**Kick-off: 300 m inspection ROV**

We will build a tethered inspection ROV with a tilting camera, imaging sonar and a light gripper. Our buyers are inspection contractors who take one vehicle to many harbours, dams and fish farms, usually with a crew of two. We plan 40 a year.

**Use**
- Depth 300 m, sea water at 4 to 30 °C, dives of up to 8 hours, 150 days a year.
- At least 1.2 m/s ahead; hold station in a 0.5 m/s current from the side.
- Carry 3 kg (weight in water) in the jaws without losing trim.
- Jaws take objects 75 mm across and grip with 80 N at the tips.
- A clear camera view from 40° down to 40° up.
- Without power it floats level and rises slowly, 0.2 to 1 kg light. Thrust stops within 1 s of lost commands.

**Handling**
- Complete vehicle within 1,000 × 550 × 600 mm, to suit the transport case.
- No more than 45 kg in air.
- Lifted by a 12 mm shackle at one point. Design for three times the weight in air, up to 15° off plumb.
- A failed thruster is changed on deck without opening an electronics housing.

**Must connect to**
- The contractors' deck unit: 400 V DC, 10 A at most, 3.8 kW, with emergency stop and insulation monitor.
- Their 300 m tether: two 2.5 mm² conductors, an earth and one data pair.

**Money**
- Build cost below €45,000 with sensors. Tooling for the whole vehicle below €20,000.

**Who makes it**
We are a small subsea builder with welding, turning, milling, routing, sheet metal, printing, composite lay-up, electronics assembly and a test tank. Outside suppliers cast, forge, mould plastics and rubber, extrude, coat and make circuit boards.

## Design

**What the depth and the current ask**

At 300 m the sea presses with 1,025 × 9.81 × 300 = 3.0 MPa. For speed I take the whole front, 0.49 × 0.52 m, and a drag coefficient of 0.8: 1.2 m/s needs about 150 N before the tether's drag. A 0.5 m/s side current on 0.66 × 0.52 m, at a coefficient of 1, needs 44 N.

The payload is the harder case. Its 29 N hang about 540 mm ahead of the middle, which gives 16 N m nose down.

**Loose plates rather than a hull**

A closed shell would look tidy, but it needs large moulds and stands in the way of the vertical jets. A welded aluminium frame needs no mould, but it needs foam to carry its weight. I use two routed HDPE side plates, 660 × 410 × 12 mm. HDPE is lighter than sea water, so the plates carry themselves.

Six 12 mm aluminium rods and the HDPE decks tie the plates together, 480 mm over both. Rebates 2 mm deep locate rods and decks. Deck screws pull on steel barrel nuts, since a thread in HDPE would creep. Two 5 mm aluminium rails carry the lifting gear, sonar, upper housing and vertical thrusters.

**Eight thrusters, four of them vertical**

Two vertical thrusters amidships could lift the payload but not hold the nose up. With the centre of buoyancy an estimated 50 mm above the centre of mass, 16 N m would tip the vehicle by some 35 to 40°. Four verticals at x ±135 mm hold it level: the fore pair pushes up with 73 N and the aft pair down with 44 N.

Four horizontal thrusters give surge, sway and yaw. All at 45° they would give 4 × 65 × 0.707 = 184 N ahead, or 1.3 m/s before tether drag. I set the fore pair at 20° and the aft pair at 30° to the centre line. That gives 130 × (cos 20° + cos 30°) = 235 N ahead, about 1.5 m/s, and 109 N sideways. Their tails point at bow and stern, which keeps their motors out of the vertical jets.

The 65 N per thruster is an estimate. The motor gives 0.6 N m at 4,800 rpm, or 300 W, to a 93 mm propeller. Its blade section is the same both ways, for reverse. The tips run about 1.4 mm inside the duct.

**A motor that lives in oil**

A dry motor would need a shaft seal that holds 30 bar while the 8 mm shaft rubs at 2 m/s. I fill the can with oil instead. A spring presses with about 12 N on a diaphragm of 6.2 cm², which keeps the oil 0.2 bar above the sea at any depth, so a plain lip seal is enough. Can and bell are turned from 6061 and hard anodised. One thruster design serves all eight places; only the propeller's hand differs.

**400 V down the tether**

The tether's loop resistance is 4.2 Ω. Sending 3,258 W at 48 V would take 68 A and lose some 285 V, so conversion must happen on board. At 400 V the current is 9.0 A and 362 V arrive. Two converters make 48 V, limited to 64 A. Eight thrusters at their 12 A peak would want 96 A, so each side's driver is held to 30 A.

**Two equal housings**

One housing would need 18 ports for cables, depth gauge and vent; two caps of this size have 12. I use two equal tubes, 130 mm across, 5 mm thick and 270 mm long. As a long tube, the wall buckles at 2E/(1−ν²) × (5/125)³ = 9.9 MPa, over three times the load. The 11 mm cap floor over an 88 mm hollow sees 1.24 × 3.0 × (44/11)² = 60 MPa; threefold at a port, that is 180 MPa against a yield of 276 MPa.

The control housing hangs lengthwise under the float. The power housing lies across the front shelf, where each cap faces the thrusters of its side. I allow for a loss of 93 W in each of its converters. That heat runs 25 mm through a 4 mm aluminium tray to ledges in the tube: 93 × 0.025 / (138 × 0.004 × 0.15) = 28 K. The ledges are part of the extruded section.

**Camera and gripper**

The camera sits between two lamps in a printed cradle, so the light follows the view. In air the head asks about 0.25 N m; the bought worm actuator gives 2 N m and holds without power. It swings ±45°.

A gear motor turns an M8 screw, which pulls a 12 mm rod. At 0.9 N m and about 24% thread efficiency it pulls some 1,100 N; I count on 1,000 N. Each jaw then grips with 500 × 14/69 = 101 N. Sea pressure on the rod adds 340 N in the closing direction, which the motor overcomes to open. The thread locks itself, so there is no brake. The gripping edges open to 86 mm.

**Foam high, steel low**

The orange float, 650 × 444 × 60 mm, lies on top, with smaller foam blocks below it. Steel weights sit low and aft against the gripper.

The lifting eye is 10 mm stainless rod with a 38 mm throat. At 1,133 N and 15° off plumb, each leg bends under 147 N at 65 mm. With the direct pull that is about 104 MPa. The lifting beam sees about 38 MPa at its screw holes, or 51 MPa if the pull leans sideways, against 276 MPa.

**What forty a year pays for**

Forty vehicles need 320 ducts, enough to justify a mould. The duct parts at its hub seat, has 1° of draft, and takes one slide for its mounting bosses. The housing tube takes an extrusion die. Nearly all other made pieces are routed, turned, milled, sawn, laser-cut or printed, without a dedicated mould. Motors, seals, bearings, converters, drivers, connectors and sensors are bought.

**Cables, building and service**

Each outside cable is potted into one housing cap and plugged at its far end. Clips on rods and straps lead cables past the ducts, and the camera head's leads have slack for the tilt.

Assembly starts with the rails, lifting gear, control housing and vertical thrusters. Wings with the horizontal thrusters follow, then sonar, camera head and starboard plate. The shelves go in complete with power housing, gripper and weights. The port plate closes the frame and the float goes on last.

To change a thruster, the float comes off by four screws and the beacon's plug. Then two screws and one plug free the thruster.

**Check against the memo**

- Depth 300 m: to be tested. The housings calculate safe and most bought subsea units are rated for it. Foam, vent plugs and blank plugs have no rating in the model yet; they must bear 3.0 MPa. The depth gauge reads to 50 bar, at some cost in resolution, since a 30 bar range would end just short of the 30.2 bar there.
- Speed 1.2 m/s: to be tested; 1.5 m/s calculated without tether. Its drag and the thrust lost with speed must be worked out; 235 − 150 = 85 N is there for both.
- Side current: to be tested. Jets brushing the side plates leave an estimated 95 N of the 109 N, against 44 N needed.
- 3 kg payload: to be tested, and the weakest point. The power housing and its cables stand under the fore vertical jets. An estimated 92 N remain of 130 N, against 73 N needed.
- Jaws: 86 mm opening for 75 mm, met; 101 N calculated grip against 80 N, to be tested for friction.
- Camera ±40°: missed both ways. The actuator reaches the angles, but the sonar's mounting enters the picture above about +26° and stands in its middle at +40°. Downward, the gripper lies in the middle beyond about 17°. To keep the sonar at the bow, the head must hang further forward; how far, without shading the sonar, has to be worked out. To keep the jaws in sight, I ask the buyer whether the gripper may stand in the picture when the camera looks down. The model below still has the old head position, which holds up its release.
- Level and slightly light: about 0.5 kg estimated; to be trimmed in the tank. Cables and dense foam may take more than the 0.3 kg to spare, and a dam's fresh water takes 37 × (1 − 1/1.025) = 0.9 kg, which would sink it. Foam volume and a fresh-water trim have to be worked out.
- Stop within 1 s: set in the drivers; to be tested.
- Size: 903 × 488 × 518 mm of 1,000 × 550 × 600 mm, met.
- Mass: 36.5 kg estimated, perhaps 2 kg more with cables and dense foam; to be weighed.
- Lifting: the 12 mm shackle fits the 38 mm throat; strength to be tested with a proof load. Eye and beam are calculated for a vehicle that reaches 38.5 kg: 3 × 38.5 × 9.81 = 1,133 N. The eye's 104 MPa is half the yield of 316; the proof load must follow the weighed mass.
- Thruster change: met, no electronics housing is opened. The float must come off first, and its lower blocks pass the nearest screw heads by only 1.25 mm. Play at the float posts takes 0.25 mm; if bonding can't keep within the rest, the blocks must become narrower.
- Deck unit and tether: voltage, conductors and current met, with 9.0 A at full load. Emergency stop and insulation monitor cut every drive at the deck unit; to be tested. Power to be tested: with the full 93 W lost in each converter, 64 × 48 + 2 × 93 = 3,258 W takes 3.60 kW on deck. The rest of the 3.8 kW is for a warm tether, whose resistance lies above 4.2 Ω. A limit of 68 A would already take 3.84 kW with a cool one.
- Temperature and duty: to be tested, including the life of the zinc anodes.
- Build cost and tooling: not costed, which must be done before release. Routed plates, one thruster design, one housing section and a single mould serve them.

design.py (build123d, millimetres) builds the pieces and their assembly, and ends with product, the parts list, where each made piece names the folder of its shop programs. Its other words: bodies: what moves as one, the first standing still; joins: how the copies of a body hold; joints: a tree, each at 0 in the pose drawn; stops: copies that meet at the end of a range; loops: pins that close a linkage; couples: gears, screws, belts and cables; cables: drawn only; order: each copy with the way it comes from, and how far; show: about six seconds of the product at work; yearly: how many are made in a year; spec: the ratings, loads, sizes and flows of such a product; drives: what moves each axis; tools: tool points with their payload; balances: it walks, flies, swims or balances. Part 1 of 4:

FILE: design.py
"""Open-frame inspection ROV, 300 m: eight thrusters, tilting camera head, sonar and a straight gripper."""
import math
from collections import namedtuple
from itertools import product as pairs

from build123d import *


X, Y, Z = Vector(1, 0, 0), Vector(0, 1, 0), Vector(0, 0, 1)  # the vehicle's own axes: aft, starboard, up
HEADING = Rot(0, 0, 90)  # it stands with its bow toward -y
SIDES = FORE, AFT = (-1, 1)
CORNERS = list(pairs(SIDES, SIDES))  # fore port, fore starboard, aft port, aft starboard
UP = (Align.CENTER, Align.CENTER, Align.MIN)
DOWN = (Align.CENTER, Align.CENTER, Align.MAX)

# ---------------------------------------------------------------- frame
LENGTH, WIDTH, PLATE_H, PLATE_T = 660, 480, 410, 12
INNER = WIDTH / 2 - PLATE_T
REBATE, REBATE_PLAY, REBATE_R = 2, 0.2, 3.2  # in the plates' inner faces, which locate decks and rods
SPAN = INNER + REBATE
PLATE_FOOT_R, PLATE_TOP_R, PLATE_EDGE_R = 32, 42, 2
NOTCH_R, NOTCH_Z = 70, 416
MIDDLE_WINDOW = [(-68, 93, 22), (68, 93, 22), (110, 266, 30), (-110, 266, 30)]
LOW_WINDOW = [(146, 90, 14), (260, 90, 14), (260, 168, 25), (207, 205, 20), (172, 205, 15)]
HIGH_WINDOW = [(264, 260, 7), (264, 311, 7), (198, 311, 7)]
ROD_D, ROD_SINK_D, ROD_SINK, WASHER_T, DECK_WASHER_T = 12, 15, 5, 1.6, 1.2
END_ROD_X, LOW_ROD_Z, HIGH_ROD_Z, MID_ROD_X = 280, 50, 325, 67
DECK_T, NUT_INSET, NUT_D, NUT_L, NUT_TIGHT = 15, 13, 8, 10, 0.1
WING_Z, WING_ROOT, WING_TIP, WING_END, WING_SCREW_X, WING_RAIL_X = 350, 184, 213, 292, (225, 260), (196, 260)
RAIL_RODS = [(s * x, z) for s in SIDES for x, z in ((END_ROD_X, HIGH_ROD_Z), (MID_ROD_X, WING_Z))]
RODS = RAIL_RODS + [(s * END_ROD_X, LOW_ROD_Z) for s in SIDES]
FRONT_Z, FRONT_T, FRONT_X, FRONT_HALF, FRONT_PITCH, FRONT_WAIST = 38, 20, -126, 66, 36, -175
FRONT_SCREW_X = [FRONT_X + FRONT_PITCH * k for k in (-1.5, -0.5, 0.5, 1.5)]
TONGUE_X, TONGUE_HALF = -272, 55
WASH_AT, WASH_SIZE, WASH_R = (-124, 152), (76, 98), 16  # the shelf's windows under the fore lift thrusters
REAR_Z, REAR_X, REAR_SCREW_X = 66, (191, 282), (204, 240)
DECK_SPOTS = [(s * x, WING_Z) for s in SIDES for x in WING_SCREW_X] + [(x, FRONT_Z) for x in FRONT_SCREW_X] + [(x, REAR_Z) for x in REAR_SCREW_X]
RAIL_Y, RAIL_T, RAIL_Z, RAIL_END, EAR_HALF, EAR_TOP = 91, 5, (308, 374), 297, 17, 434
RAIL_EDGE = 0.3  # outline and windows are broken by this on both faces
BRIDGE_Z, BRIDGE_T, BRIDGE_SCREW_X = 335.5, 8, (205, 245)  # sonar plate and tether plate, between the rails
BRIDGE_TOP, BRIDGE_LOW, BRIDGE_IN = BRIDGE_Z + BRIDGE_T / 2, BRIDGE_Z - BRIDGE_T / 2, 192
BEAM_Z, BEAM_W, BEAM_T, BEAM_SCREW_X, POST_SCREW_Y = 362.5, 40, 15, 10, 8
POST_TOP, POST_HEAD_D, POST_HEAD_T, POST_STEM_D = 440, 68, 22, 30
EYE_TOP, EYE_SPAN, EYE_ROD = 510, 48, 10
EYE_SOCKET, EYE_SOCKET_D = 16, 10.1  # the plain legs stand in the post, so that no thread is bent
EYE_FOOT = POST_TOP - EYE_SOCKET
CONNECTOR_X, STRAIN_EYE_X, TETHER_PLATE_END, ANODE_AT = 212, 248, 265, (225, 52)

# ---------------------------------------------------------------- float
FLOAT_Z, FLOAT_L, FLOAT_HALF, FLOAT_T, FLOAT_ROLL_R, FLOAT_EDGE_R = 395, 650, 222, 60, 45, 10
FLOAT_TOP = FLOAT_Z + FLOAT_T
BAY_Y, BAY_R, RECESS_X, RECESS_HALF, RECESS_R, SLOT_X, SLOT_W = 152, 65, -225, 87, 12, 195, 26
EYE_WELL_D, WELL_AT, WELL_D, WELL_DEPTH, WELL_EDGE_R = 78, (246, 179), 36, 20, 3
SLEEVE_D, FLOAT_POST_D, TRIM_FLOAT_X, TRIM_NOTCH = 16, 30, (205, 312), (226, 20)
BELLY_X, BELLY_HALF, BELLY_T, BELLY_GROOVE = (POST_HEAD_D / 2 + 2, 196), BAY_Y - BAY_R, 37, (10, 26)  # they pass the post's head and the duct screws as the float is lowered
SIDE_FLOAT_L, SIDE_FLOAT_Y, SIDE_FLOAT_T, BEACON_BAY = 120, (104, 210), 100, 64
BEACON_Y, BEACON_STEM_D = -155, 32

# ---------------------------------------------------------------- thrusters, along z from the duct's middle; the pad faces +x
LIFT_AT, LIFT_Z = (135, 154), 414
# The drive thrusters point their tails at bow and stern, so that their motors lie outside the lift jets
DRIVE_AT, DRIVE_ANGLE, PYLON_H = {FORE: (208, 165), AFT: (209, 128)}, {FORE: 20, AFT: 30}, {FORE: 19, AFT: 64}
DISC_BORE, DISC_D, DISC_T, DISC_H, DISCS = 5.2, 15, 0.7, 0.85, 3  # disc springs under the pylon screws, as tightened
DUCT_R, DUCT_HALF, THROAT_R, PAD_R, PAD_PITCH, DRAFT = 52, 30, 47.6, 58, 20, 1
DRIVE_Z = {e: WING_Z - DECK_T / 2 - PYLON_H[e] - PAD_R for e in SIDES}
PROP_R, PROP_PITCH, PROP_HUB, BLADES = 46.5, 45, 17, 3
BLADE_ROWS = [(8, 18, 5, 1.2), (18, 25, 4, 0.8), (32, 34, 2.8, 0.6), (47, 38, 1.8, 0.5)]  # radius, chord, thickness, radius of both edges
CAN_R, NOSE_R, NOSE_Z, SHOULDER_Z, HUB_SCREW_R = 23, 12, -2, -10, 18
STATOR_R, STACK, CAN_END, BELL_END, TAIL_Z = 20, (-67, -27), -87, -107, -115
BELL_BORE_R, BELL_BORE_END = STATOR_R + 0.1, STACK[0] - 4  # the can's seal bore, which the stator passes untouched
BEARING_Z, BELL_SCREW_Z, BELL_PORT_Z, BELL_FLAT, LEAD_R = (-80, -16), -82.5, -97, 21, 12.7
TAIL_THREAD, PROP_PIN_Z, WAVE_H, CLIP_BORE, SHAFT_SEAL_D = 40, 1.5, 1, 16, 18
OIL_R, OIL_WAY_R, RIM_R, RIM_T, RIM_SQUEEZE, SLIP_T, MEMBRANE = 15, 7.5, 18, 2, 0.4, 0.5, 0.5  # compensator
PISTON_R, PISTON_L, PISTON_CROWN, PISTON_ROOM, PISTON_RESERVE, BIAS_D, BIAS_WIRE = 13, 10, 1.5, 3.5, 5, 18, 1.2

# ---------------------------------------------------------------- pressure housings
TUBE_D, TUBE_L, TUBE_WALL, SEAL_BORE, SEAL_DEPTH = 130, 270, 5, 121, 28
CAP_FLANGE, CAP_L, CAP_FLOOR, CAP_SCREW_Z, CAP_GROOVE_Z = 6, 32, 11, 12.5, (19, 25.5)
CAP_HOLLOW_R, PRY_AT, PRY_H = 44, 61.6, 3
PORT_R, PORT_ANGLES, PORT_THREAD, PORT_HEX, GLAND_H = 38, (25, 68, 112, 155, 235, 305), 10, 16, 18
PORT_TAP, VALVE_H, STUD_THREAD, STUD_L, STUD_ANODE_H, CAP_ANODE_R = 8, 12, 5, 6, 12, 50
SOCKET_D, SOCKET_H, PLUG_D, PLUG_ARM = 12, 14, 16, Vector(20, 0, 20)
CONTROL_Z, SADDLE_H = 275, 77
POWER_Z = FRONT_Z + FRONT_T / 2 + SADDLE_H
CLAMP_T, CLAMP_HALF, CLAMP_SCREW, CLAMP_GAP, CLAMP_EAR = 20, 86, 78, 1, 12
TOP_SADDLE_X, TOP_SADDLE_SCREW_Z, LOW_SADDLE_Y, LOW_SADDLE_SCREW, LOW_CLAMP_SCREW, LOW_CLIP_SEAT = 100, (320, 340), 85, 40, 81, 84
TRAY_L, TRAY_HALF, TRAY_T, TRAY_NECK, TRAY_FLANGE, TRAY_BEND_R, TRAY_SCREW = 235, 58.5, 4, 22, 27, 5, (12, 19)
LEDGE_Y, LEDGE_T, LIP_T, LOCK_Y, LOCK_SIZE, LOCK_SCREW_X = 49, 7, 5, 53.5, (186, 6.4, 6.6), 38  # a wedge lock clamps each edge of the tray on a ledge of the tube
BOARD_X, BOARD_SIZE, BOARD_HOLE, BOARD_T, STANDOFF_H = 135, (80, 84), (35, 37), 1.6, 10
MODULE_X, MODULE_SIZE, MODULE_SCREW_Y = (62, 208), (46, 70, 20), 39
BRICK_Y, BRICK_SIZE, BRICK_SCREW_X, WIRE_WAY_X, WIRE_WAY = 28, (111, 36, 10), 47, 45, (9, 19)
PROBE_X, PROBE_L, INLET_X, INLET_SIZE, INLET_SCREW_Y, EAR_T, EARTH_AT, LUG_T = 26, 56, 57, (40, 24, 13), 17, 3, (30, 22), 0.8
LOOM_X, LOOM_SIZE, LOOM_SCREW_Y, LOOM_PLUG_L = 208, (18, 48, 12), 28, 15
FUSES = [(e * 17, s * 10) for e, s in CORNERS]
CONTROL_SOCKETS = {"24 V": (-4, -35), "12 V": (-4, 35), "leak": (12, 35), "sonar": (11, -35), "camera": (23, -35), "gripper": (23, 35),  # from the board's middle
                   "starboard lamp": (-34, 26), "tilt": (-34, 13), "computer": (-34, 0), "computer data": (-34, -13), "port lamp": (-34, -26),
                   "link": (34, 24), "modem data": (34, 11), "modem": (34, 0), "depth gauge": (34, -12), "beacon": (34, -25)}
POWER_SOCKETS = {"fore converter": (-4, -35), "aft converter": (-4, 35), "leak": (12, 35), "link": (-23, 35), "link data": (23, 35),
                 "starboard fore pair": (-33, -10), "starboard aft pair": (-33, 10), "port fore pair": (33, -10), "port aft pair": (33, 10), "starboard data": (-33, -25), "port data": (33, 25)}

# ---------------------------------------------------------------- sonar and camera head
SONAR_FRONT, SONAR_SIZE, SONAR_WINDOW, SONAR_WINDOW_Z, SONAR_SCREW = -343, (105, 114, 62), (102, 26), 359, (-312, 38)
GUARD_X, GUARD_HALF, GUARD_TOP, GUARD_T, GUARD_BEND_R, GUARD_LIP, GUARD_HOLE = (-353, -230), 71, 408, 3, 4, 18, (-270, 44)
GUARD_POSTS = [(x, s * 63) for x in (-316, -240) for s in SIDES]
TILT_AT, TILT_RANGE = (-232, 0, 232), 45
ACTUATOR_D, ACTUATOR_HALF, FLANGE_Y, FLANGE_SCREW, ARM_T = 44, 28, 34.5, 8, 6
HANGER_SCREW_X, HANGER_BACK, HANGER_SLIT, PINCH_X = (12, 31), 40, 5, 33  # from the tilt axis
CAMERA_D, CAMERA_X, LAMP_D, LAMP_X, LAMP_Y, RING_X = 52, (-94, -30), 40, (-70, -15), 62, (-64, -50)
PANE_INSET, CAMERA_PANE_T, LAMP_PANE_T = 1.5, 10, 8  # the acrylic port and the glass lenses bear the sea at 300 m

# ---------------------------------------------------------------- gripper, along z from the jaw mount's back; x is up
GRIPPER_AT = (-482, 0, 114)
GRIP_TUBE_D, GRIP_TUBE_Z, GRIP_BORE, BARREL_D, BARREL_BACK = 45, (-252, -97), 38, 42, -119
GRIP_CAP_END, GRIP_PORT_Z, GRIP_FLAT, GRIP_WAY_R, RADIAL_INSET = -271, -262, 20, 7, 4.5
THRUST_Z, THRUST_W, MOUNT_BACK, MOUNT_SCREW_R, MOTOR_SCREW_R, COUPLING_L = -116, 11, -147, 15, 8.5, 20
LEAD, SCREW_TIP, NUT_Z, NUT_SOCKET, NUT_PIN_Z, STROKE = 1.25, -71, (-93, -59), 10.5, -64, 10
JAW_MOUNT_D, JAW_MOUNT_L, JAW_MOUNT_BASE, JAW_SCREW_X, CHEEK_Y, PIN_D = 48, 34, 9, 14, 15, 5
PIVOT_X, PIVOT_Z, JAW_L, JAW_T, TONGUE_T, SIDE_PLAY = 14, 22, 69, 14, 4, 0.2
DRIVE_PIN_Z = PIVOT_Z - STROKE / 2
BLOCK_SIZE, BLOCK_R, LEVER_WALL = (8.4, 7.6, 5), 2, 3.3  # a bronze block spreads the drive pin's force over each lever's slot
JAW_SWING = 2 * math.degrees(math.atan(STROKE / 2 / PIVOT_X))
STAND_X, STAND_T, STAND_HALF, STAND_SCREW, STAND_FOOT, STAND_ROW = -251, 40, 36, 29, 34, 11

# ---------------------------------------------------------------- trim weights
WEIGHT_X, WEIGHT_Z, WEIGHT_D, WEIGHT_L, WEIGHT_FACE_Y, CARRIER_SCREW_X = (99, 192), 99, 50, 30, 116, (215, 240)
CARRIER_Y = WEIGHT_FACE_Y - WEIGHT_L - CLAMP_T / 2
BALLAST_X, BALLAST_SIZE, BALLAST_SCREW_Y = 235, (60, 120, 20), 40  # with the trim floats it levels the gripper's weight, 0.5 kg light in sea water

# ---------------------------------------------------------------- holes and sections
PITCH = {3: 0.5, 4: 0.7, 5: 0.8, 6: 1, 8: 1.25}
CORE = {3: 2.5, 4: 3.3, 5: 4.2, 6: 5, 8: 6.8}
CLEAR = {3: 3.4, 4: 4.5, 5: 5.5, 6: 6.6, 8: 9}
TIGHT, PIN_TIGHT = 0.004, 0.02  # a bearing's press on the radius, a dowel's on the diameter
STEP, CAP_STEP = 0.5, 0.7  # of the seal bores for 2 and 3 mm O-rings
COAT = 0.02  # what hard anodising adds to a face. Seal bores and spigots stay coated, so spigots and O-ring grooves are cut two coats small on the radius
SUNK_HEAD, SUNK = {3: (6.72, 1.86), 4: (8.96, 2.48)}, 0.3
Turned = namedtuple("Turned", "outside inside grooves recesses", defaults=((), (), ()))  # (r, z) with z rising; grooves and recesses (z0, z1, r)


def polar(r, angle, z=0):
    return Vector(r * math.cos(math.radians(angle)), r * math.sin(math.radians(angle)), z)


def hole(spot, along, d, depth, **more):
    return {"at": tuple(Vector(spot)), "along": tuple(along), "d": d, "depth": depth, **more}


def tapped(spot, along, size, depth, through=False):
    """A blind hole is drilled three pitches past its thread."""
    return hole(spot, along, CORE[size], depth if through else depth + 3 * PITCH[size], tap=size, tap_depth=depth, through=through)


def port(spot, along, depth, thread=None):
    """M10 x 1 seat of a penetrator, socket, valve or plug; in a thick wall only its start is tapped."""
    return hole(spot, along, PORT_THREAD - 1, depth, tap=PORT_THREAD, pitch=1, tap_depth=thread or depth, through=True)


def anode_seat(spot, along):
    """Blind, so that no wear or change of an anode opens the housing."""
    return tapped(spot, along, STUD_THREAD, STUD_L + 1.5 * PITCH[STUD_THREAD])


def radial(r, z, angles, make):
    return [make(polar(r, a, z), -polar(1, a)) for a in angles]


def sunk(size, depth):
    """The head lies SUNK under a round surface."""
    return lambda spot, along: hole(spot, along, CLEAR[size], depth, countersink=round(SUNK_HEAD[size][0] + 2 * SUNK, 2), through=True)


def drill(holes):
    """Cuts the holes out of the part being built; threads are plain, at the major diameter."""
    for h in holes:
        with Locations(Plane(h["at"], z_dir=h["along"])):
            Cylinder(h.get("ream", h["d"]) / 2, h["depth"], align=UP, mode=Mode.SUBTRACT)
            if "tap" in h:
                Cylinder(h["tap"] / 2, h["tap_depth"], align=UP, mode=Mode.SUBTRACT)
            if "countersink" in h:
                Cone(h["countersink"] / 2, 0, h["countersink"] / 2, align=UP, mode=Mode.SUBTRACT)


def outline(corners):
    """A face from corners (x, y, radius)."""
    face = Face(Wire.make_polygon([c[:2] for c in corners]))
    for x, y, r in corners:
        if r:
            face = face.fillet_2d(r, [face.vertices().sort_by_distance((x, y, 0))[0]])
    return face if face.normal_at().Z > 0 else -face


def flipped(corners, sx=-1, sy=1):
    return [(sx * x, sy * y, r) for x, y, r in corners]


def both_ways(half):
    """The corners at +x, completed about the y axis."""
    return half + flipped(half)[::-1]


def both_sides(half):
    """The corners at +y, completed about the x axis."""
    return half + flipped(half, 1, -1)[::-1]


def section(t):
    """Half the section of a turned piece; a third number rounds the way to that point."""
    inside = t.inside or [(0, t.outside[0][1]), (0, t.outside[-1][1])]
    ring = [*t.outside, *inside[::-1], t.outside[0]]
    with BuildSketch() as s:
        with BuildLine():
            for a, b in zip(ring, ring[1:]):
                if len(b) > 2:
                    RadiusArc(a[:2], b[:2], -b[2])
                elif a[:2] != b:
                    Line(a[:2], b)
        make_face()
        for z0, z1, r in t.grooves:
            with Locations((r, z0)):
                Rectangle(10, z1 - z0, align=Align.MIN, mode=Mode.SUBTRACT)
        for z0, z1, r in t.recesses:
            with Locations((0, z0)):
                Rectangle(r, z1 - z0, align=Align.MIN, mode=Mode.SUBTRACT)
    return Plane.XZ * s.sketch.face()


def turned(t, holes=()):
    with BuildPart() as p:
        revolve(section(t), Axis.Z)
        drill(holes)
    return p.part


def bar(r, z0, z1, c=0.5):
    """The outside of a plain length with both edges chamfered."""
    return [(r - c, z0), (r, z0 + c), (r, z1 - c), (r - c, z1)]


def bore(r, z0, z1, c=0.5):
    return bar(r, z0, z1, -c)[:1] + [(r, z0 + c), (r, z1 - c), (r + c, z1)]


def mouth(r, z, way, step=STEP, length=7.1):
    """A seal bore's wider start, so that the O-ring passes the screw holes untouched and meets a 15 degree ramp."""
    return [(r + step + 0.3, z), (r + step, z + way * 0.3), (r + step, z + way * length), (r, z + way * (length + 3.7 * step))][::way]


def spigot(r, z, way, step=STEP, length=6.2):
    """The step that fills such a mouth, from the shoulder on."""
    return [(r + step, z), (r + step, z + way * length), (r, z + way * (length + step))][::way]


def plate(face, thickness, holes=()):
    """A flat piece about its middle plane."""
    with BuildPart() as p:
        extrude(face, thickness / 2, both=True)
        drill(holes)
    return p.part


# ================================================================ frame
REBATES = [((a + b) / 2, z, abs(b - a) + 2 * REBATE_R, t + 2 * REBATE_PLAY) for a, b, z, t in (  # middle, length and height
    *((s * WING_TIP, s * WING_END, WING_Z, DECK_T) for s in SIDES), (FRONT_X - FRONT_HALF, FRONT_X + FRONT_HALF, FRONT_Z, FRONT_T), (*REAR_X, REAR_Z, DECK_T))]
ROD_SEAT_D = ROD_D + REBATE_PLAY


def side_plate(hand):
    """Outer face up; hand 1 is the port plate."""
    with BuildPart() as p:
        with BuildSketch() as s:
            add(outline(both_ways([(LENGTH / 2, 0, PLATE_FOOT_R), (LENGTH / 2, PLATE_H, PLATE_TOP_R)])))
            with Locations([(e * LIFT_AT[0], NOTCH_Z) for e in SIDES]):
                Circle(NOTCH_R, mode=Mode.SUBTRACT)
            fillet([v for v in s.vertices().group_by(Axis.Y)[-1] if abs(v.X) < LIFT_AT[0] + NOTCH_R], 8)
            for window in (MIDDLE_WINDOW, LOW_WINDOW, flipped(LOW_WINDOW), HIGH_WINDOW, flipped(HIGH_WINDOW)):
                add(outline(window), mode=Mode.SUBTRACT)
        extrude(amount=PLATE_T)
        fillet(p.edges().group_by(Axis.Z)[-1], PLATE_EDGE_R)
        with Locations([(x, z, PLATE_T) for x, z in RODS]):
            CounterBoreHole(CLEAR[6] / 2, ROD_SINK_D / 2, ROD_SINK)
        with Locations([(hand * x, z, PLATE_T) for x, z in DECK_SPOTS]):
            Hole(CLEAR[5] / 2)
        with BuildSketch():
            for x, z, length, height in REBATES:
                with Locations((hand * x, z)):
                    RectangleRounded(length, height, REBATE_R)
            with Locations(RODS):
                Circle(ROD_SEAT_D / 2)
        extrude(amount=REBATE, mode=Mode.SUBTRACT)
    return p.part


def make_port_plate():
    return side_plate(1)


def make_starboard_plate():
    with BuildPart() as p:
        add(side_plate(1))
        mirror(about=Plane.YZ, mode=Mode.REPLACE)
    return p.part


TIE_ROD = Turned(bar(ROD_D / 2, -SPAN, SPAN))
ROD_HOLES = [tapped((0, 0, s * SPAN), -s * Z, 6, 17) for s in SIDES]


def make_tie_rod():
    return turned(TIE_ROD, ROD_HOLES)


def nut_holes(screws, thickness=DECK_T):
    """For each screw that enters a deck's edge (x, y, inward): its own hole, and across it the barrel nut's, which grips the nut and whose floor sets its height."""
    return ([hole((x, y, 0), s * Y, CLEAR[5], 23) for x, y, s in screws],
            [hole((x, y + s * NUT_INSET, thickness / 2), -Z, NUT_D - NUT_TIGHT, (thickness + NUT_L) / 2) for x, y, s in screws])


def face_holes(spots, size, thickness=DECK_T):
    return [hole((x, y, thickness / 2), -Z, CLEAR[size], thickness) for x, y in spots]


shelf_screws = lambda xs: [(x, s * SPAN, -s) for s in SIDES for x in xs]
PYLON_SPOTS = {e: [tuple(Vector(DRIVE_AT[e]) + polar(s * PAD_PITCH / 2, -DRIVE_ANGLE[e]))[:2] for s in SIDES] for e in SIDES}
LOW_SADDLE_SPOTS = [(FRONT_X + e * LOW_SADDLE_SCREW, s * LOW_SADDLE_Y) for s, e in CORNERS]
STAND_SPOTS = [(STAND_X + e * STAND_ROW, s * STAND_FOOT) for e, s in CORNERS]
CARRIER_SPOTS = [(x, s * CARRIER_Y) for s in SIDES for x in CARRIER_SCREW_X]
BALLAST_SPOTS = [(BALLAST_X, s * BALLAST_SCREW_Y) for s in SIDES]
WING_EDGE_HOLES, WING_NUT_HOLES = nut_holes([(x, SPAN, -1) for x in WING_SCREW_X] + [(x, RAIL_Y + RAIL_T, 1) for x in WING_RAIL_X])
FRONT_EDGE_HOLES, FRONT_NUT_HOLES = nut_holes(shelf_screws(FRONT_SCREW_X), FRONT_T)
REAR_EDGE_HOLES, REAR_NUT_HOLES = nut_holes(shelf_screws(REAR_SCREW_X))
WING_HOLES = {e: WING_NUT_HOLES + face_holes(PYLON_SPOTS[e], 5) + face_holes([WELL_AT], 8) for e in SIDES}
FRONT_HOLES = FRONT_NUT_HOLES + face_holes(LOW_SADDLE_SPOTS + STAND_SPOTS, 6, FRONT_T)
REAR_HOLES = REAR_NUT_HOLES + face_holes(CARRIER_SPOTS + BALLAST_SPOTS, 6)


WING_CORNERS = [(WING_ROOT, RAIL_Y + RAIL_T, 3), (WING_END, RAIL_Y + RAIL_T, 3), (WING_END, SPAN, 3), (WING_TIP, SPAN, 3), (WING_TIP, 200, 10)]


def wing_face():
    """Aft: carries a pylon beside the rail and a float post beside the plate, and is cut away between them."""
    return outline([*WING_CORNERS, (231, 162, 10), (256, 160, 9), (256, 138, 9), (239, 138, 10), (WING_ROOT, 154, 8)])


def fore_wing_face():
    return outline([*WING_CORNERS, (WING_ROOT, 185, 8)])


def front_shelf_face():
    fore, aft = FRONT_X - FRONT_HALF, FRONT_X + FRONT_HALF
    with BuildSketch() as s:
        add(outline(both_sides([(aft, SPAN, 3), (fore, SPAN, 3), (fore, 202, 10), (FRONT_WAIST, 185, 20), (FRONT_WAIST, TONGUE_HALF, 45), (TONGUE_X, TONGUE_HALF, 12)])))
        with Locations([(WASH_AT[0], side * WASH_AT[1]) for side in SIDES]):
            RectangleRounded(*WASH_SIZE, WASH_R, mode=Mode.SUBTRACT)
    return s.sketch.face()


def rear_shelf_face():
    return outline(both_sides([(x, SPAN, 3) for x in REAR_X]))


def make_wing():
    return plate(wing_face(), DECK_T, WING_HOLES[AFT] + WING_EDGE_HOLES)


def make_fore_wing():
    return plate(fore_wing_face(), DECK_T, WING_HOLES[FORE] + WING_EDGE_HOLES)


def make_front_shelf():
    return plate(front_shelf_face(), FRONT_T, FRONT_HOLES + FRONT_EDGE_HOLES)


def make_rear_shelf():
    return plate(rear_shelf_face(), DECK_T, REAR_HOLES + REAR_EDGE_HOLES)


RAIL_DUCT_SPOTS = [(e * LIFT_AT[0], LIFT_Z + s * PAD_PITCH / 2) for e, s in CORNERS]
RAIL_WING_SPOTS = [(e * x, WING_Z) for e in SIDES for x in WING_RAIL_X]
RAIL_SADDLE_SPOTS = [(e * TOP_SADDLE_X, z) for e in SIDES for z in TOP_SADDLE_SCREW_Z]
RAIL_BRIDGE_SPOTS = [(e * x, BRIDGE_Z) for e in SIDES for x in BRIDGE_SCREW_X]
RAIL_BEAM_SPOTS = [(e * BEAM_SCREW_X, BEAM_Z) for e in SIDES]


def rail_face():
    (low, high), x = RAIL_Z, LIFT_AT[0]
    with BuildSketch() as s:
        add(outline(both_ways([(RAIL_END, low, 10), (RAIL_END, 340, 10), (END_ROD_X - 8, 362, 10), (x + 45, 362, 15), (x + EAR_HALF, 390, 15), (x + EAR_HALF, EAR_TOP, 8),
                               (x - EAR_HALF, EAR_TOP, 8), (x - EAR_HALF, high, 12)])))
        with Locations((0, 332)):
            SlotOverall(96, 28, mode=Mode.SUBTRACT)
        with Locations([(e * 150, 336) for e in SIDES]):
            SlotOverall(72, 34, mode=Mode.SUBTRACT)
        for spots, d in ((RAIL_RODS, ROD_D + 0.4), (RAIL_DUCT_SPOTS + RAIL_WING_SPOTS + RAIL_SADDLE_SPOTS, CLEAR[5]), (RAIL_BRIDGE_SPOTS, CLEAR[4]), (RAIL_BEAM_SPOTS, CLEAR[6])):
            with Locations(spots):
                Circle(d / 2, mode=Mode.SUBTRACT)
    return s.sketch.face()


def make_rail():
    return plate(rail_face(), RAIL_T)


BEAM_HOLES = [tapped((e * BEAM_SCREW_X, s * RAIL_Y, 0), -s * Y, 6, 13) for e, s in CORNERS] + face_holes([(0, s * POST_SCREW_Y) for s in SIDES], 6, BEAM_T)


def make_lifting_beam():
    with BuildPart() as p:
        Box(BEAM_W, 2 * RAIL_Y, BEAM_T)
        drill(BEAM_HOLES)
    return p.part


POST_H = POST_TOP - BEAM_Z - BEAM_T / 2
LIFTING_POST = Turned([*bar(POST_STEM_D / 2, 0, 1)[:2], (POST_STEM_D / 2, POST_H - POST_HEAD_T - 2), (POST_STEM_D / 2 + 2, POST_H - POST_HEAD_T), *bar(POST_HEAD_D / 2, POST_H - POST_HEAD_T, POST_H)])
EYE_LEGS = [(0, s * EYE_SPAN / 2) for s in SIDES]
LIFTING_POST_HOLES = [tapped((0, s * POST_SCREW_Y, 0), Z, 6, 17) for s in SIDES]
EYE_SEATS = [hole((x, y, POST_H), -Z, d, depth) for x, y in EYE_LEGS for d, depth in ((CLEAR[6], POST_HEAD_T), (EYE_SOCKET_D, EYE_SOCKET))]


def make_lifting_post():
    return turned(LIFTING_POST, LIFTING_POST_HOLES + EYE_SEATS)


EYE_LEG = EYE_TOP - EYE_ROD / 2 - EYE_SPAN / 2 - EYE_FOOT
EYE_HOLES = [tapped((x, y, 0), Z, 6, 12) for x, y in EYE_LEGS]


def make_lifting_eye():
    r = EYE_SPAN / 2
    with BuildPart() as p:
        with BuildLine(Plane.YZ):
            Line((-r, 0), (-r, EYE_LEG))
            ThreePointArc((-r, EYE_LEG), (0, EYE_LEG + r), (r, EYE_LEG))
            Line((r, EYE_LEG), (r, 0))
        with BuildSketch(Plane((0, -r, 0))):
            Circle(EYE_ROD / 2)
        sweep()
        chamfer(p.faces().filter_by(Plane.XY).edges(), 0.5)
        drill(EYE_HOLES)
    return p.part


def bridge_edge_holes(end):
    return [tapped((end * x, s * RAIL_Y, 0), -s * Y, 4, 12) for s in SIDES for x in BRIDGE_SCREW_X]


SONAR_SPOTS = [(SONAR_SCREW[0], s * SONAR_SCREW[1]) for s in SIDES]
HANGER_SPOTS = [(TILT_AT[0] + x, 0) for x in HANGER_SCREW_X]
ANODE_SPOTS = [(ANODE_AT[0], s * ANODE_AT[1]) for s in SIDES]
SONAR_PLATE_HOLES = bridge_edge_holes(-1) + face_holes(GUARD_POSTS, 4, BRIDGE_T) + face_holes(SONAR_SPOTS + HANGER_SPOTS, 5, BRIDGE_T)
TETHER_PLATE_HOLES = bridge_edge_holes(1) + [tapped((x, y, BRIDGE_T / 2), -Z, size, BRIDGE_T, True) for (x, y), size in zip([*ANODE_SPOTS, (STRAIN_EYE_X, 0)], (5, 5, 8))]


def sonar_plate_face():
    with BuildSketch() as s:
        add(outline(both_sides([(-BRIDGE_IN, RAIL_Y, 3), (-262, RAIL_Y, 5), (-282, GUARD_HALF, 10), (GUARD_X[0], GUARD_HALF, 6)])))
        with Locations((-274, 0)):
            RectangleRounded(54, 100, 10, mode=Mode.SUBTRACT)
        with Locations((-324, 0)):
            RectangleRounded(28, 52, 8, mode=Mode.SUBTRACT)
        with Locations([(-216, e * 42) for e in SIDES]):
            RectangleRounded(28, 52, 8, mode=Mode.SUBTRACT)
    return s.sketch.face()


def tether_plate_face():
    with BuildSketch() as s:
        add(outline(both_sides([(x, RAIL_Y, 3) for x in (BRIDGE_IN, TETHER_PLATE_END)])))
        with Locations((CONNECTOR_X, 0)):
            Circle(8.25, mode=Mode.SUBTRACT)  # takes the inlet plug's M16 x 1.5 shell
    return s.sketch.face()


def make_sonar_plate():
    return plate(sonar_plate_face(), BRIDGE_T, SONAR_PLATE_HOLES)


def make_tether_plate():
    return plate(tether_plate_face(), BRIDGE_T, TETHER_PLATE_HOLES)


# ================================================================ float
WELLS = [(e * WELL_AT[0], s * WELL_AT[1]) for e, s in CORNERS]


def float_plan():
    with BuildSketch() as s:
        Rectangle(FLOAT_L, 2 * FLOAT_HALF)
        for e, side in CORNERS:
            with Locations((e * LIFT_AT[0], side * (BAY_Y + BAY_R))):
                SlotCenterToCenter(2 * BAY_R, 2 * BAY_R, rotation=90, mode=Mode.SUBTRACT)
        with Locations((RECESS_X, 0)):
            RectangleRounded(200, 2 * RECESS_HALF, RECESS_R, align=(Align.MAX, Align.CENTER), mode=Mode.SUBTRACT)
        with Locations((SLOT_X + 100, 0)):
            SlotOverall(200, SLOT_W, mode=Mode.SUBTRACT)
    return s.sketch.face()


def make_float():
    with BuildPart() as p:
        extrude(float_plan(), FLOAT_T)
        with BuildPart(mode=Mode.INTERSECT):
            Box(FLOAT_L, WIDTH, FLOAT_T, align=UP)
            fillet(edges().filter_by(Axis.Y).group_by(Axis.Z)[-1], FLOAT_ROLL_R)
        sharp = lambda e: abs(Vector.dot(*[f.normal_at(e @ 0.5) for f in p.faces() if any(e.is_same(k) for k in f.edges())])) < 0.5
        fillet([e for e in p.edges() if (e @ 0.5).Z > 0.1 and sharp(e)], FLOAT_EDGE_R)
        with Locations((0, 0, FLOAT_T)):
            Hole(EYE_WELL_D / 2)
        with Locations([(x, y, FLOAT_T) for x, y in WELLS]):
            CounterBoreHole(SLEEVE_D / 2 + 0.25, WELL_D / 2, WELL_DEPTH)
        fillet([e for w in p.faces().sort_by(Axis.Z)[-1].inner_wires() for e in w.edges()], WELL_EDGE_R)
        with Locations((0, BEACON_Y, FLOAT_T)):
            Hole(BEACON_STEM_D / 2 + 0.25)
    return p.part


def make_belly_float():
    """Bonded under the float between the rails, its groove down over the sonar's cable"""
    with BuildPart() as p:
        with BuildSketch():
            RectangleRounded(BELLY_X[1] - BELLY_X[0], 2 * BELLY_HALF, 8)
        extrude(amount=BELLY_T)
        with Locations((0, -SONAR_PLUG.Y, BELLY_T)):
            Box(2 * BELLY_X[1], *BELLY_GROOVE, align=DOWN, mode=Mode.SUBTRACT)
    return p.part


def side_float_face():
    with BuildSketch() as s:
        add(outline(both_ways([(SIDE_FLOAT_L / 2, y, 8) for y in SIDE_FLOAT_Y])))
        with Locations((0, BEACON_BAY - BEACON_Y)):
            SlotCenterToCenter(2 * BEACON_BAY, BEACON_BAY, rotation=90, mode=Mode.SUBTRACT)
        fillet([v for v in s.vertices().group_by(Axis.Y)[-1] if abs(v.X) < BEACON_BAY / 2 + 1], 5)
    return s.sketch.face()


def make_side_float():
    """Bonded under the float between two lift thrusters. Its bay is open below and outboard: a 41 mm socket reaches the beacon's nut, and a hand, through the middle window, its plug"""
    return plate(side_float_face(), SIDE_FLOAT_T)


FLOAT_POST_H = FLOAT_Z - WING_Z - DECK_T / 2
SLEEVE_TOP = FLOAT_POST_H + FLOAT_T - WELL_DEPTH
FLOAT_POST = Turned([*bar(FLOAT_POST_D / 2, 0, FLOAT_POST_H), (SLEEVE_D / 2, FLOAT_POST_H), (SLEEVE_D / 2, SLEEVE_TOP - 1), (SLEEVE_D / 2 - 1, SLEEVE_TOP)])
FLOAT_POST_HOLES = [tapped((0, 0, 0), Z, 8, 21), tapped((0, 0, SLEEVE_TOP), -Z, 8, 21)]


def make_float_post():
    return turned(FLOAT_POST, FLOAT_POST_HOLES)


# ================================================================ thruster
# Each can holds 24 ml of insulating oil; the oil is no piece
# It is filled under vacuum through its fill valve, with the piston on its stop in the bell. Then 3 ml more are pumped in, until a depth gauge through the dome's vent
#   reads 15 in place of 20; the valve's ball holds that charge, and its cap seals it.
# A spring behind the rolling diaphragm (6.2 cm2, 12 N) then holds the oil 0.2 bar above the sea, and still 0.12 bar at the stop. The piston gives 2.1 ml outward,
#   which is 115 K of warming, and 3 ml inward, of which water of 4 C at 30 bar takes 0.4.
STRUT_ANGLES, HUB_ANGLES = (0, 120, 240), (60, 180, 300)
HUB_SEAT_Z = SHOULDER_Z + 4
# Bearings 698: H6 and k5. Two circlips locate the front one both ways; the rear one floats on a wave washer.
# The lugs of the shaft's circlip, DIN 471, need 14.7 while it is spread, and run 1 clear of the can's bore when it is seated.
BEARING_SEAT, JOURNAL = 9.5 + 0.005, 4 + TIGHT


def make_duct():
    """Moulded; it parts at the hub's seat, and a slide forms the two bosses."""
    lean = lambda z: abs(z - SHOULDER_Z) * math.tan(math.radians(DRAFT))
    lip = DUCT_HALF - 1.6
    outer, inner = ({z: (r + way * lean(z), z) for z in (-lip, SHOULDER_Z, lip)} for r, way in ((DUCT_R, -1), (THROAT_R, 1)))
    with BuildPart() as p:
        with BuildSketch(Plane.XZ):  # nozzle, rounded at both lips
            with BuildLine():
                Polyline(*outer.values())
                Polyline(*inner.values())
                for e in SIDES:
                    RadiusArc(outer[e * lip], inner[e * lip], -e * 1.02 * (outer[e * lip][0] - inner[e * lip][0]) / 2)
            make_face()
        revolve(axis=Axis.Z)
        for a in STRUT_ANGLES:
            with BuildSketch(Plane(polar(NOSE_R + 1, a), x_dir=polar(1, a + 90), z_dir=polar(1, a))):
                add(outline([(1.8, SHOULDER_Z, 0), (1, NOSE_Z - 1, 0.9), (-1, NOSE_Z - 1, 0.9), (-1.8, SHOULDER_Z, 0), (-0.8, -24, 0.7), (0.8, -24, 0.7)]))
            extrude(amount=THROAT_R - NOSE_R)
        with Locations((0, 0, SHOULDER_Z)):  # room for the motor
            Cone(CAN_R + 1, CAN_R + 0.4, 16, align=DOWN, mode=Mode.SUBTRACT)
        revolve(section(Turned([(CAN_R + 1, SHOULDER_Z), (CAN_R + 0.9, HUB_SEAT_Z - 1), (CAN_R, HUB_SEAT_Z), (NOSE_R + 2.4, HUB_SEAT_Z), (NOSE_R + 2.2, NOSE_Z)],
                               [(NOSE_R + 0.1, SHOULDER_Z), (NOSE_R + 0.3, NOSE_Z)])), Axis.Z)
        with BuildSketch(Plane.YZ.offset(PAD_R)):  # bosses of the inserts, and their web
            Rectangle(2.5, PAD_PITCH)
            with GridLocations(0, PAD_PITCH, 1, 2):
                Circle(6)
        extrude(amount=DUCT_R - PAD_R - 2, taper=-DRAFT)
        drill([hole((PAD_R, 0, s * PAD_PITCH / 2), -X, 6, 9) for s in SIDES] + [hole(polar(HUB_SCREW_R, a, HUB_SEAT_Z), -Z, CLEAR[3], HUB_SEAT_Z - SHOULDER_Z) for a in HUB_ANGLES])
    return p.part


def blade_section(chord, thick, edge):
    """Alike both ways, for reverse thrust: two arcs that run into round edges, which keep the sintered nylon 1 thick or more."""
    centre = Vector(chord / 2 - edge, 0)
    back_r = (centre.X ** 2 + thick ** 2 / 4 - edge ** 2) / (thick - 2 * edge)
    x, y, _ = centre + Vector(centre.X, back_r - thick / 2).normalized() * edge
    with BuildSketch() as s:
        with BuildLine():
            for e in SIDES:
                ThreePointArc((e * x, e * y), (0, e * thick / 2), (-e * x, e * y))
                ThreePointArc((-e * x, e * y), (-e * chord / 2, 0), (-e * x, -e * y))
        make_face()
    return s.sketch.face()


def make_right_propeller():
    with BuildPart() as blade:
        for r, *sizes in BLADE_ROWS:
            with BuildSketch(Plane.YZ.offset(r)):
                with Locations((0, PROP_HUB / 2 + 0.5)):
                    add(blade_section(*sizes), rotation=math.degrees(math.atan(PROP_PITCH / (2 * math.pi * max(r, NOSE_R)))))
        loft()
        Cylinder(PROP_R, 60, mode=Mode.INTERSECT)
    with BuildPart() as p:
        revolve(section(Turned([(NOSE_R, 0), (NOSE_R, PROP_HUB - 3), (NOSE_R - 4, PROP_HUB)])), Axis.Z)
        with PolarLocations(0, BLADES):
            add(blade.part)
        drill([hole((0, 0, 0), Z, 8.3, 11), hole((0, 0, 0), Z, 6.4, PROP_HUB)])
        Box(3.3, 17, PROP_PIN_Z + 1.5, align=UP, mode=Mode.SUBTRACT)  # seat of the drive pin
    return p.part


def make_left_propeller():
    with BuildPart() as p:
        add(make_right_propeller())
        mirror(about=Plane.XZ, mode=Mode.REPLACE)
    return p.part


MOTOR_CAN = Turned([*bar(CAN_R, CAN_END, SHOULDER_Z, 0.3), (NOSE_R, SHOULDER_Z), *bar(NOSE_R, SHOULDER_Z, NOSE_Z)[2:]],
                   [*mouth(BELL_BORE_R, CAN_END, 1), (BELL_BORE_R, BELL_BORE_END), (STATOR_R, BELL_BORE_END + 0.4),
                    (STATOR_R, STACK[1]), (18.5, STACK[1]), (18.5, -21), (10, -21), (BEARING_SEAT, -20.5), (BEARING_SEAT, BEARING_Z[1] + 6),
                    (CLIP_BORE / 2, BEARING_Z[1] + 6), (CLIP_BORE / 2, NOSE_Z - 5), (SHAFT_SEAL_D / 2, NOSE_Z - 5), (SHAFT_SEAL_D / 2, NOSE_Z - 0.8), (SHAFT_SEAL_D / 2 + 0.3, NOSE_Z)],
                   [], [(BEARING_Z[1] - 1.1, BEARING_Z[1], 10)])
MOTOR_CAN_HOLES = [tapped(polar(HUB_SCREW_R, a, SHOULDER_Z), -Z, 3, 7) for a in HUB_ANGLES] + radial(CAN_R, BELL_SCREW_Z, STRUT_ANGLES, sunk(3, 4))


def make_motor_can():
    return turned(MOTOR_CAN, MOTOR_CAN_HOLES)


BELL_FACE, WAVE_SEAT = CAN_END + 14, BEARING_Z[0] - WAVE_H
SPIGOT_PLAY, RING_DEPTH = 0.03 + 2 * COAT, 1.6 + 2 * COAT  # on the radius, before anodising
RIM_SEAT = TAIL_Z + SLIP_T + RIM_T - RIM_SQUEEZE
PISTON_STOP = RIM_SEAT + PISTON_RESERVE
BELL_GROOVE = (BELL_FACE - 4.65, BELL_FACE - 2, BELL_BORE_R - RING_DEPTH)
END_BELL = Turned([*bar(TAIL_THREAD / 2, TAIL_Z, BELL_END, 0.7)[:2], (TAIL_THREAD / 2, BELL_END), *bar(CAN_R, BELL_END, CAN_END, 0.3), *spigot(BELL_BORE_R - SPIGOT_PLAY, CAN_END, 1), *bar(BELL_BORE_R - SPIGOT_PLAY, CAN_END, BELL_FACE)[2:]],
                  [(RIM_R + 0.1, TAIL_Z), (RIM_R + 0.1, RIM_SEAT), (OIL_R, RIM_SEAT), (OIL_R, PISTON_STOP), (OIL_WAY_R + 0.5, PISTON_STOP), (OIL_WAY_R, PISTON_STOP + 0.5),
                   (OIL_WAY_R, WAVE_SEAT), (BEARING_SEAT, WAVE_SEAT), (BEARING_SEAT, BELL_FACE - 0.5), (10, BELL_FACE)],
                  [BELL_GROOVE, (BELL_END - 2, BELL_END, TAIL_THREAD / 2 - 0.8)])
END_BELL_HOLES = (radial(BELL_BORE_R + STEP, BELL_SCREW_Z, STRUT_ANGLES, lambda spot, along: tapped(spot, along, 3, 6.7))
                  + [hole(polar(LEAD_R, a, BELL_FACE), -Z, 4.5, BELL_FACE - z, through=True) for a, z in ((180, BELL_PORT_Z), (300, PISTON_STOP))])  # for the leads, for the oil
BELL_PORTS = (radial(BELL_FLAT, BELL_PORT_Z, (180, 90), lambda spot, along: port(spot, along, BELL_FLAT - OIL_WAY_R + 2, PORT_TAP))
              + radial(BELL_FLAT, BELL_PORT_Z, [0], anode_seat))  # socket, fill valve, anode


def make_end_bell():
    with BuildPart() as p:
        revolve(section(END_BELL), Axis.Z)
        with Locations([Plane(h["at"], x_dir=Z, z_dir=h["along"]) for h in BELL_PORTS]):  # flats for the face seals and the anode
            Box(-TAIL_Z, CAN_R, CAN_R, align=DOWN, mode=Mode.SUBTRACT)
        drill(END_BELL_HOLES + BELL_PORTS)
    return p.part


PISTON_TOP = RIM_SEAT - MEMBRANE
DOME_FLOOR, DOME_R, DOME_TOP = PISTON_TOP - PISTON_L - PISTON_ROOM, 12, BELL_END - 0.3
DOME_END = DOME_FLOOR - 3
TAIL_DOME = Turned([(CAN_R - DOME_R, DOME_END), (CAN_R, DOME_END + DOME_R, DOME_R), (CAN_R, DOME_TOP - 0.3), (CAN_R - 0.3, DOME_TOP)],
                   [(2, DOME_END), (2, DOME_FLOOR), (OIL_R, DOME_FLOOR), (OIL_R, TAIL_Z), (TAIL_THREAD / 2, TAIL_Z), (TAIL_THREAD / 2, DOME_TOP)],
                   [], [(TAIL_Z, TAIL_Z + 2, TAIL_THREAD / 2 + 0.2)])
PISTON_FOOT, BIAS_SEAT = PISTON_TOP - PISTON_L, PISTON_TOP - PISTON_CROWN
PISTON = Turned(bar(PISTON_R, PISTON_FOOT, PISTON_TOP), [(BIAS_D / 2 + 0.8, PISTON_FOOT), (BIAS_D / 2 + 0.25, PISTON_FOOT + 0.55), (BIAS_D / 2 + 0.25, BIAS_SEAT), (0, BIAS_SEAT), (0, PISTON_TOP)])


def make_tail_dome():
    return turned(TAIL_DOME)


def make_piston():
    return turned(PISTON)


SHAFT_STEP, SHAFT_TIP = 10, 26
PROPELLER_SHAFT = Turned([(3.5, BEARING_Z[0]), (JOURNAL, BEARING_Z[0] + 0.5), (JOURNAL, BEARING_Z[0] + 6), *bar(5, BEARING_Z[0] + 6, BEARING_Z[1], 0.3), (JOURNAL, BEARING_Z[1]),
                          (JOURNAL, BEARING_Z[1] + 6.2), (3.99, BEARING_Z[1] + 6.7), (3.99, SHAFT_STEP - 1.2), (3.5, SHAFT_STEP), (3, SHAFT_STEP), (3, SHAFT_TIP - 0.7), (2.3, SHAFT_TIP)],
                         [], [(SHAFT_STEP, SHAFT_STEP + 2, 2.3), (BEARING_Z[1] + 6, BEARING_Z[1] + 6.9, 3.8)])
SHAFT_HOLES = [hole((0, 4, PROP_PIN_Z), -Y, 2.8, 8, ream=3 - PIN_TIGHT, through=True)]

def make_propeller_shaft():
    return turned(PROPELLER_SHAFT, SHAFT_HOLES)


def make_stator():
    (a, b), r = STACK, STATOR_R - 0.02
    return turned(Turned([(17, a - 5), (18, a - 4), (18, a), *bar(r, a, b, 0.3), (18, b), (18, b + 4), (17, b + 5)], [(12, a - 5), (12, a), (11, a), (11, b), (12, b), (12, b + 5)]))


def make_rotor():
    return turned(Turned(bar(10.5, STACK[0] - 1, STACK[1] + 1), bore(5.02, STACK[0] - 1, STACK[1] + 1)))


def make_diaphragm():
    """A top hat over the piston, rolling in the dome's bore; its thick rim lies in the bell's recess."""
    top, roll, middle = RIM_SEAT + RIM_SQUEEZE / 2, TAIL_Z - 4, (PISTON_R + OIL_R) / 2
    with BuildPart() as p:
        with BuildSketch(Plane.XZ):
            with BuildLine():
                Polyline((OIL_R, roll), (OIL_R, top - RIM_T), (RIM_R, top - RIM_T), (RIM_R, top), (OIL_R - MEMBRANE, top), (OIL_R - MEMBRANE, roll))
                Polyline((PISTON_R, roll), (PISTON_R, PISTON_TOP), (0, PISTON_TOP), (0, RIM_SEAT), (PISTON_R + MEMBRANE, RIM_SEAT), (PISTON_R + MEMBRANE, roll))
                for r in (OIL_R - middle, OIL_R - middle - MEMBRANE):
                    ThreePointArc((middle - r, roll), (middle, roll - r), (middle + r, roll))
            make_face()
        revolve(axis=Axis.Z)
    return p.part


# Each pylon screw bears on three disc springs and a large washer: 620 N, which is 4 MPa on the wing. Creep and water of 4 C take 0.25 of the springs' 1.05 and leave 500 N;
# a reversal at full thrust asks 260 N.
PYLON_HOLES = {e: [hole((s * PAD_PITCH / 2, h, 0), -Y, CLEAR[5], h, through=True) for s in SIDES] for e, h in PYLON_H.items()}


def pylon_face(end):
    return outline(both_ways([(18, 0, 2), (22, PYLON_H[end], 2)]))


def make_pylon():
    return plate(pylon_face(AFT), CLAMP_T, PYLON_HOLES[AFT])


def make_fore_pylon():
    return plate(pylon_face(FORE), CLAMP_T, PYLON_HOLES[FORE])


# ================================================================ pressure housings
# Ledges, cap floors, threads and countersinks of all housings, cans and bells are masked when they are anodised, so that they carry heat, earth and the anodes' current.
CAP_ANGLES = (45, 135, 225, 315)
TUBE_END, TUBE_BORE = TUBE_L / 2, TUBE_D / 2 - TUBE_WALL
LEDGE_END = TUBE_END - SEAL_DEPTH - 1
SEAT = [(LEDGE_Y - 1, LEDGE_END), (TUBE_BORE - 0.5, LEDGE_END), (SEAL_BORE / 2, TUBE_END - SEAL_DEPTH), *mouth(SEAL_BORE / 2, TUBE_END, -1, CAP_STEP, 9.7)]
PRESSURE_TUBE = Turned(bar(TUBE_D / 2, -TUBE_END, TUBE_END), [(r, -z) for r, z in SEAT[::-1]] + SEAT)
TUBE_HOLES = [h for s in SIDES for h in radial(TUBE_D / 2, s * (TUBE_END + CAP_FLANGE - CAP_SCREW_Z), CAP_ANGLES, sunk(4, 6))]


def tube_face():
    """The extruded section: on each side a ledge under the tray and a lip over its wedge lock."""
    with BuildSketch() as s:
        Circle(TUBE_BORE)
        for low, height in ((-TRAY_T / 2 - LEDGE_T, LEDGE_T), (TRAY_T / 2 + LOCK_SIZE[2], LIP_T)):
            with Locations([(e * TUBE_D / 2, low + height / 2) for e in SIDES]):
                RectangleRounded(TUBE_D - 2 * LEDGE_Y, height, 1, mode=Mode.SUBTRACT)
    return Face(Wire.make_circle(TUBE_D / 2), [s.sketch.face().outer_wire()])


def make_pressure_tube():
    with BuildPart() as p:
        revolve(section(PRESSURE_TUBE), Axis.Z)
        extrude(Face(tube_face().inner_wires()[0]), TUBE_END, both=True, mode=Mode.SUBTRACT)
        drill(TUBE_HOLES)
    return p.part


CAP_SPIGOT, CAP_GROOVE_R, CAP_GROOVE_W = SEAL_BORE / 2 - 0.04 - 2 * COAT, SEAL_BORE / 2 - 2.4 - 2 * COAT, 4.15  # H8/f7 once anodised
END_CAP = Turned([*bar(TUBE_D / 2, 0, CAP_FLANGE), *spigot(CAP_SPIGOT, CAP_FLANGE, 1, CAP_STEP, 8.8), *bar(CAP_SPIGOT, CAP_FLANGE, CAP_L, 0.8)[2:]],
                 [(0, 0), (0, CAP_FLOOR), (CAP_HOLLOW_R, CAP_FLOOR), (CAP_HOLLOW_R, 17), (53.5, 19), (53.5, CAP_L - 0.5), (54, CAP_L)],
                 [(z, z + CAP_GROOVE_W, CAP_GROOVE_R) for z in CAP_GROOVE_Z])
CAP_PORTS = [port(polar(PORT_R, a), Z, CAP_FLOOR) for a in PORT_ANGLES]
CAP_ANODE_SEAT = anode_seat((0, -CAP_ANODE_R, 0), Z)
END_CAP_HOLES = (radial(SEAL_BORE / 2 + CAP_STEP, CAP_SCREW_Z, CAP_ANGLES, lambda spot, along: tapped(spot, along, 4, 9.6))
                 + [hole((s * TRAY_SCREW[0], TRAY_SCREW[1], CAP_FLOOR), -Z, CORE[4], 8.4, tap=4, tap_depth=7.2) for s in SIDES])


def make_end_cap():
    with BuildPart() as p:
        revolve(section(END_CAP), Axis.Z)
        with Locations([(s * (PRY_AT + 5), 0, CAP_FLANGE) for s in SIDES]):  # slots against the tube's end, to lever the cap out
            Box(10, TUBE_D, PRY_H, align=DOWN, mode=Mode.SUBTRACT)
        drill([*CAP_PORTS, CAP_ANODE_SEAT, *END_CAP_HOLES])
    return p.part


STANDOFF_SPOTS = [(BOARD_X + e * BOARD_HOLE[0], s * BOARD_HOLE[1]) for e, s in CORNERS]
MODULE_SPOTS = [(x, s * MODULE_SCREW_Y) for x in MODULE_X for s in SIDES]
BRICK_SPOTS = [(BOARD_X + e * BRICK_SCREW_X, s * BRICK_Y) for s, e in CORNERS]
INLET_SPOTS = [(INLET_X, s * INLET_SCREW_Y) for s in SIDES]
LOOM_SPOTS = [(LOOM_X, s * LOOM_SCREW_Y) for s in SIDES]
LOCK_HOLES = [sunk(3, TRAY_T)((BOARD_X + e * LOCK_SCREW_X, s * LOCK_Y, -TRAY_T / 2), Z) for s, e in CORNERS]
TRAY_HOLES = ([hole((x, y, TRAY_T / 2), -Z, 4.2, TRAY_T, through=True) for x, y in STANDOFF_SPOTS]
              + [tapped((x, y, TRAY_T / 2), -Z, 3, TRAY_T, True) for x, y in MODULE_SPOTS + BRICK_SPOTS + INLET_SPOTS + LOOM_SPOTS] + LOCK_HOLES
              + [tapped((*EARTH_AT, TRAY_T / 2), -Z, 4, TRAY_T, True)] + [hole((0, s * TRAY_SCREW[0], TRAY_SCREW[1]), X, CLEAR[4], TRAY_T, through=True) for s in SIDES])


def tray_face(start):
    """The flat part, with its neck run out to start."""
    with BuildSketch() as s:
        add(outline(both_sides([(TRAY_L, TRAY_HALF, 5), (38, TRAY_HALF, 5), (22, TRAY_NECK, 5), (start, TRAY_NECK, 0)])))
        with Locations([(BOARD_X + e * WIRE_WAY_X, 0) for e in SIDES]):  # wire ways, on the middle line, which no heat crosses
            RectangleRounded(*WIRE_WAY, 2, mode=Mode.SUBTRACT)
    return s.sketch.face()


def bent_leg(t, r, height):
    """Section of a leg that rises from a sheet whose underside is y = 0; its outer face is x = 0."""
    with BuildSketch() as s:
        with Locations((r + t, r + t)):
            Circle(r + t)
            Circle(r, mode=Mode.SUBTRACT)
        Rectangle(r + t, r + t, align=Align.MIN, mode=Mode.INTERSECT)
        with Locations((0, r + t)):
            Rectangle(t, height - r - t, align=Align.MIN)
    return s.sketch.face()


def make_tray():
    with BuildPart() as p:
        extrude(tray_face(TRAY_BEND_R + TRAY_T), TRAY_T / 2, both=True)
        extrude(Pos(0, 0, -TRAY_T / 2) * (Plane.XZ * bent_leg(TRAY_T, TRAY_BEND_R, TRAY_FLANGE + TRAY_T / 2)), TRAY_NECK, both=True)
        drill(TRAY_HOLES)
    return p.part


def circuit_board(pegs=()):
    with BuildPart() as p:
        with BuildSketch():
            RectangleRounded(*BOARD_SIZE, 3)
            with GridLocations(2 * BOARD_HOLE[0], 2 * BOARD_HOLE[1], 2, 2):
                Circle(1.6, mode=Mode.SUBTRACT)
            for centre in pegs:
                with Locations(centre):
                    Circle(1.2, mode=Mode.SUBTRACT)
        extrude(amount=BOARD_T)
    return p.part


def make_distribution_board():
    return circuit_board(FUSES)


def make_control_board():
    return circuit_board()


def make_module():
    """A potted unit on an aluminium base."""
    with BuildPart() as p:
        Box(MODULE_SIZE[0], 2 * MODULE_SCREW_Y + 10, 4, align=UP)
        Box(*MODULE_SIZE, align=UP)
        fillet(p.edges().filter_by(Axis.Z), 2)
        drill([hole((0, s * MODULE_SCREW_Y, 0), Z, CLEAR[3], 4) for s in SIDES])
    return p.part


def make_brick():
    with BuildPart() as p:
        Box(*BRICK_SIZE, align=DOWN)
        fillet(p.edges().filter_by(Axis.Z), 2)
        drill([hole((s * BRICK_SCREW_X, 0, 0), -Z, CLEAR[3], BRICK_SIZE[2]) for s in SIDES])
    return p.part


def make_eared_box(size, screw_y):
    """A fuse holder or a socket, hanging by two ears."""
    with BuildPart() as p:
        Box(*size, align=DOWN)
        Box(10, 2 * screw_y + 8, EAR_T, align=DOWN)
        drill([hole((0, s * screw_y, 0), -Z, CLEAR[3], EAR_T) for s in SIDES])
    return p.part


def make_loom_plug():
    with BuildPart() as p:
        Box(LOOM_PLUG_L, LOOM_SIZE[1] - 2, LOOM_SIZE[2] - 2, align=(Align.MIN, Align.CENTER, Align.CENTER))
        with Locations((2, 0, 1 - LOOM_SIZE[2] / 2)):  # latch
            Box(LOOM_PLUG_L - 2, 8, 3, align=(Align.MIN, Align.CENTER, Align.MAX))
    return p.part
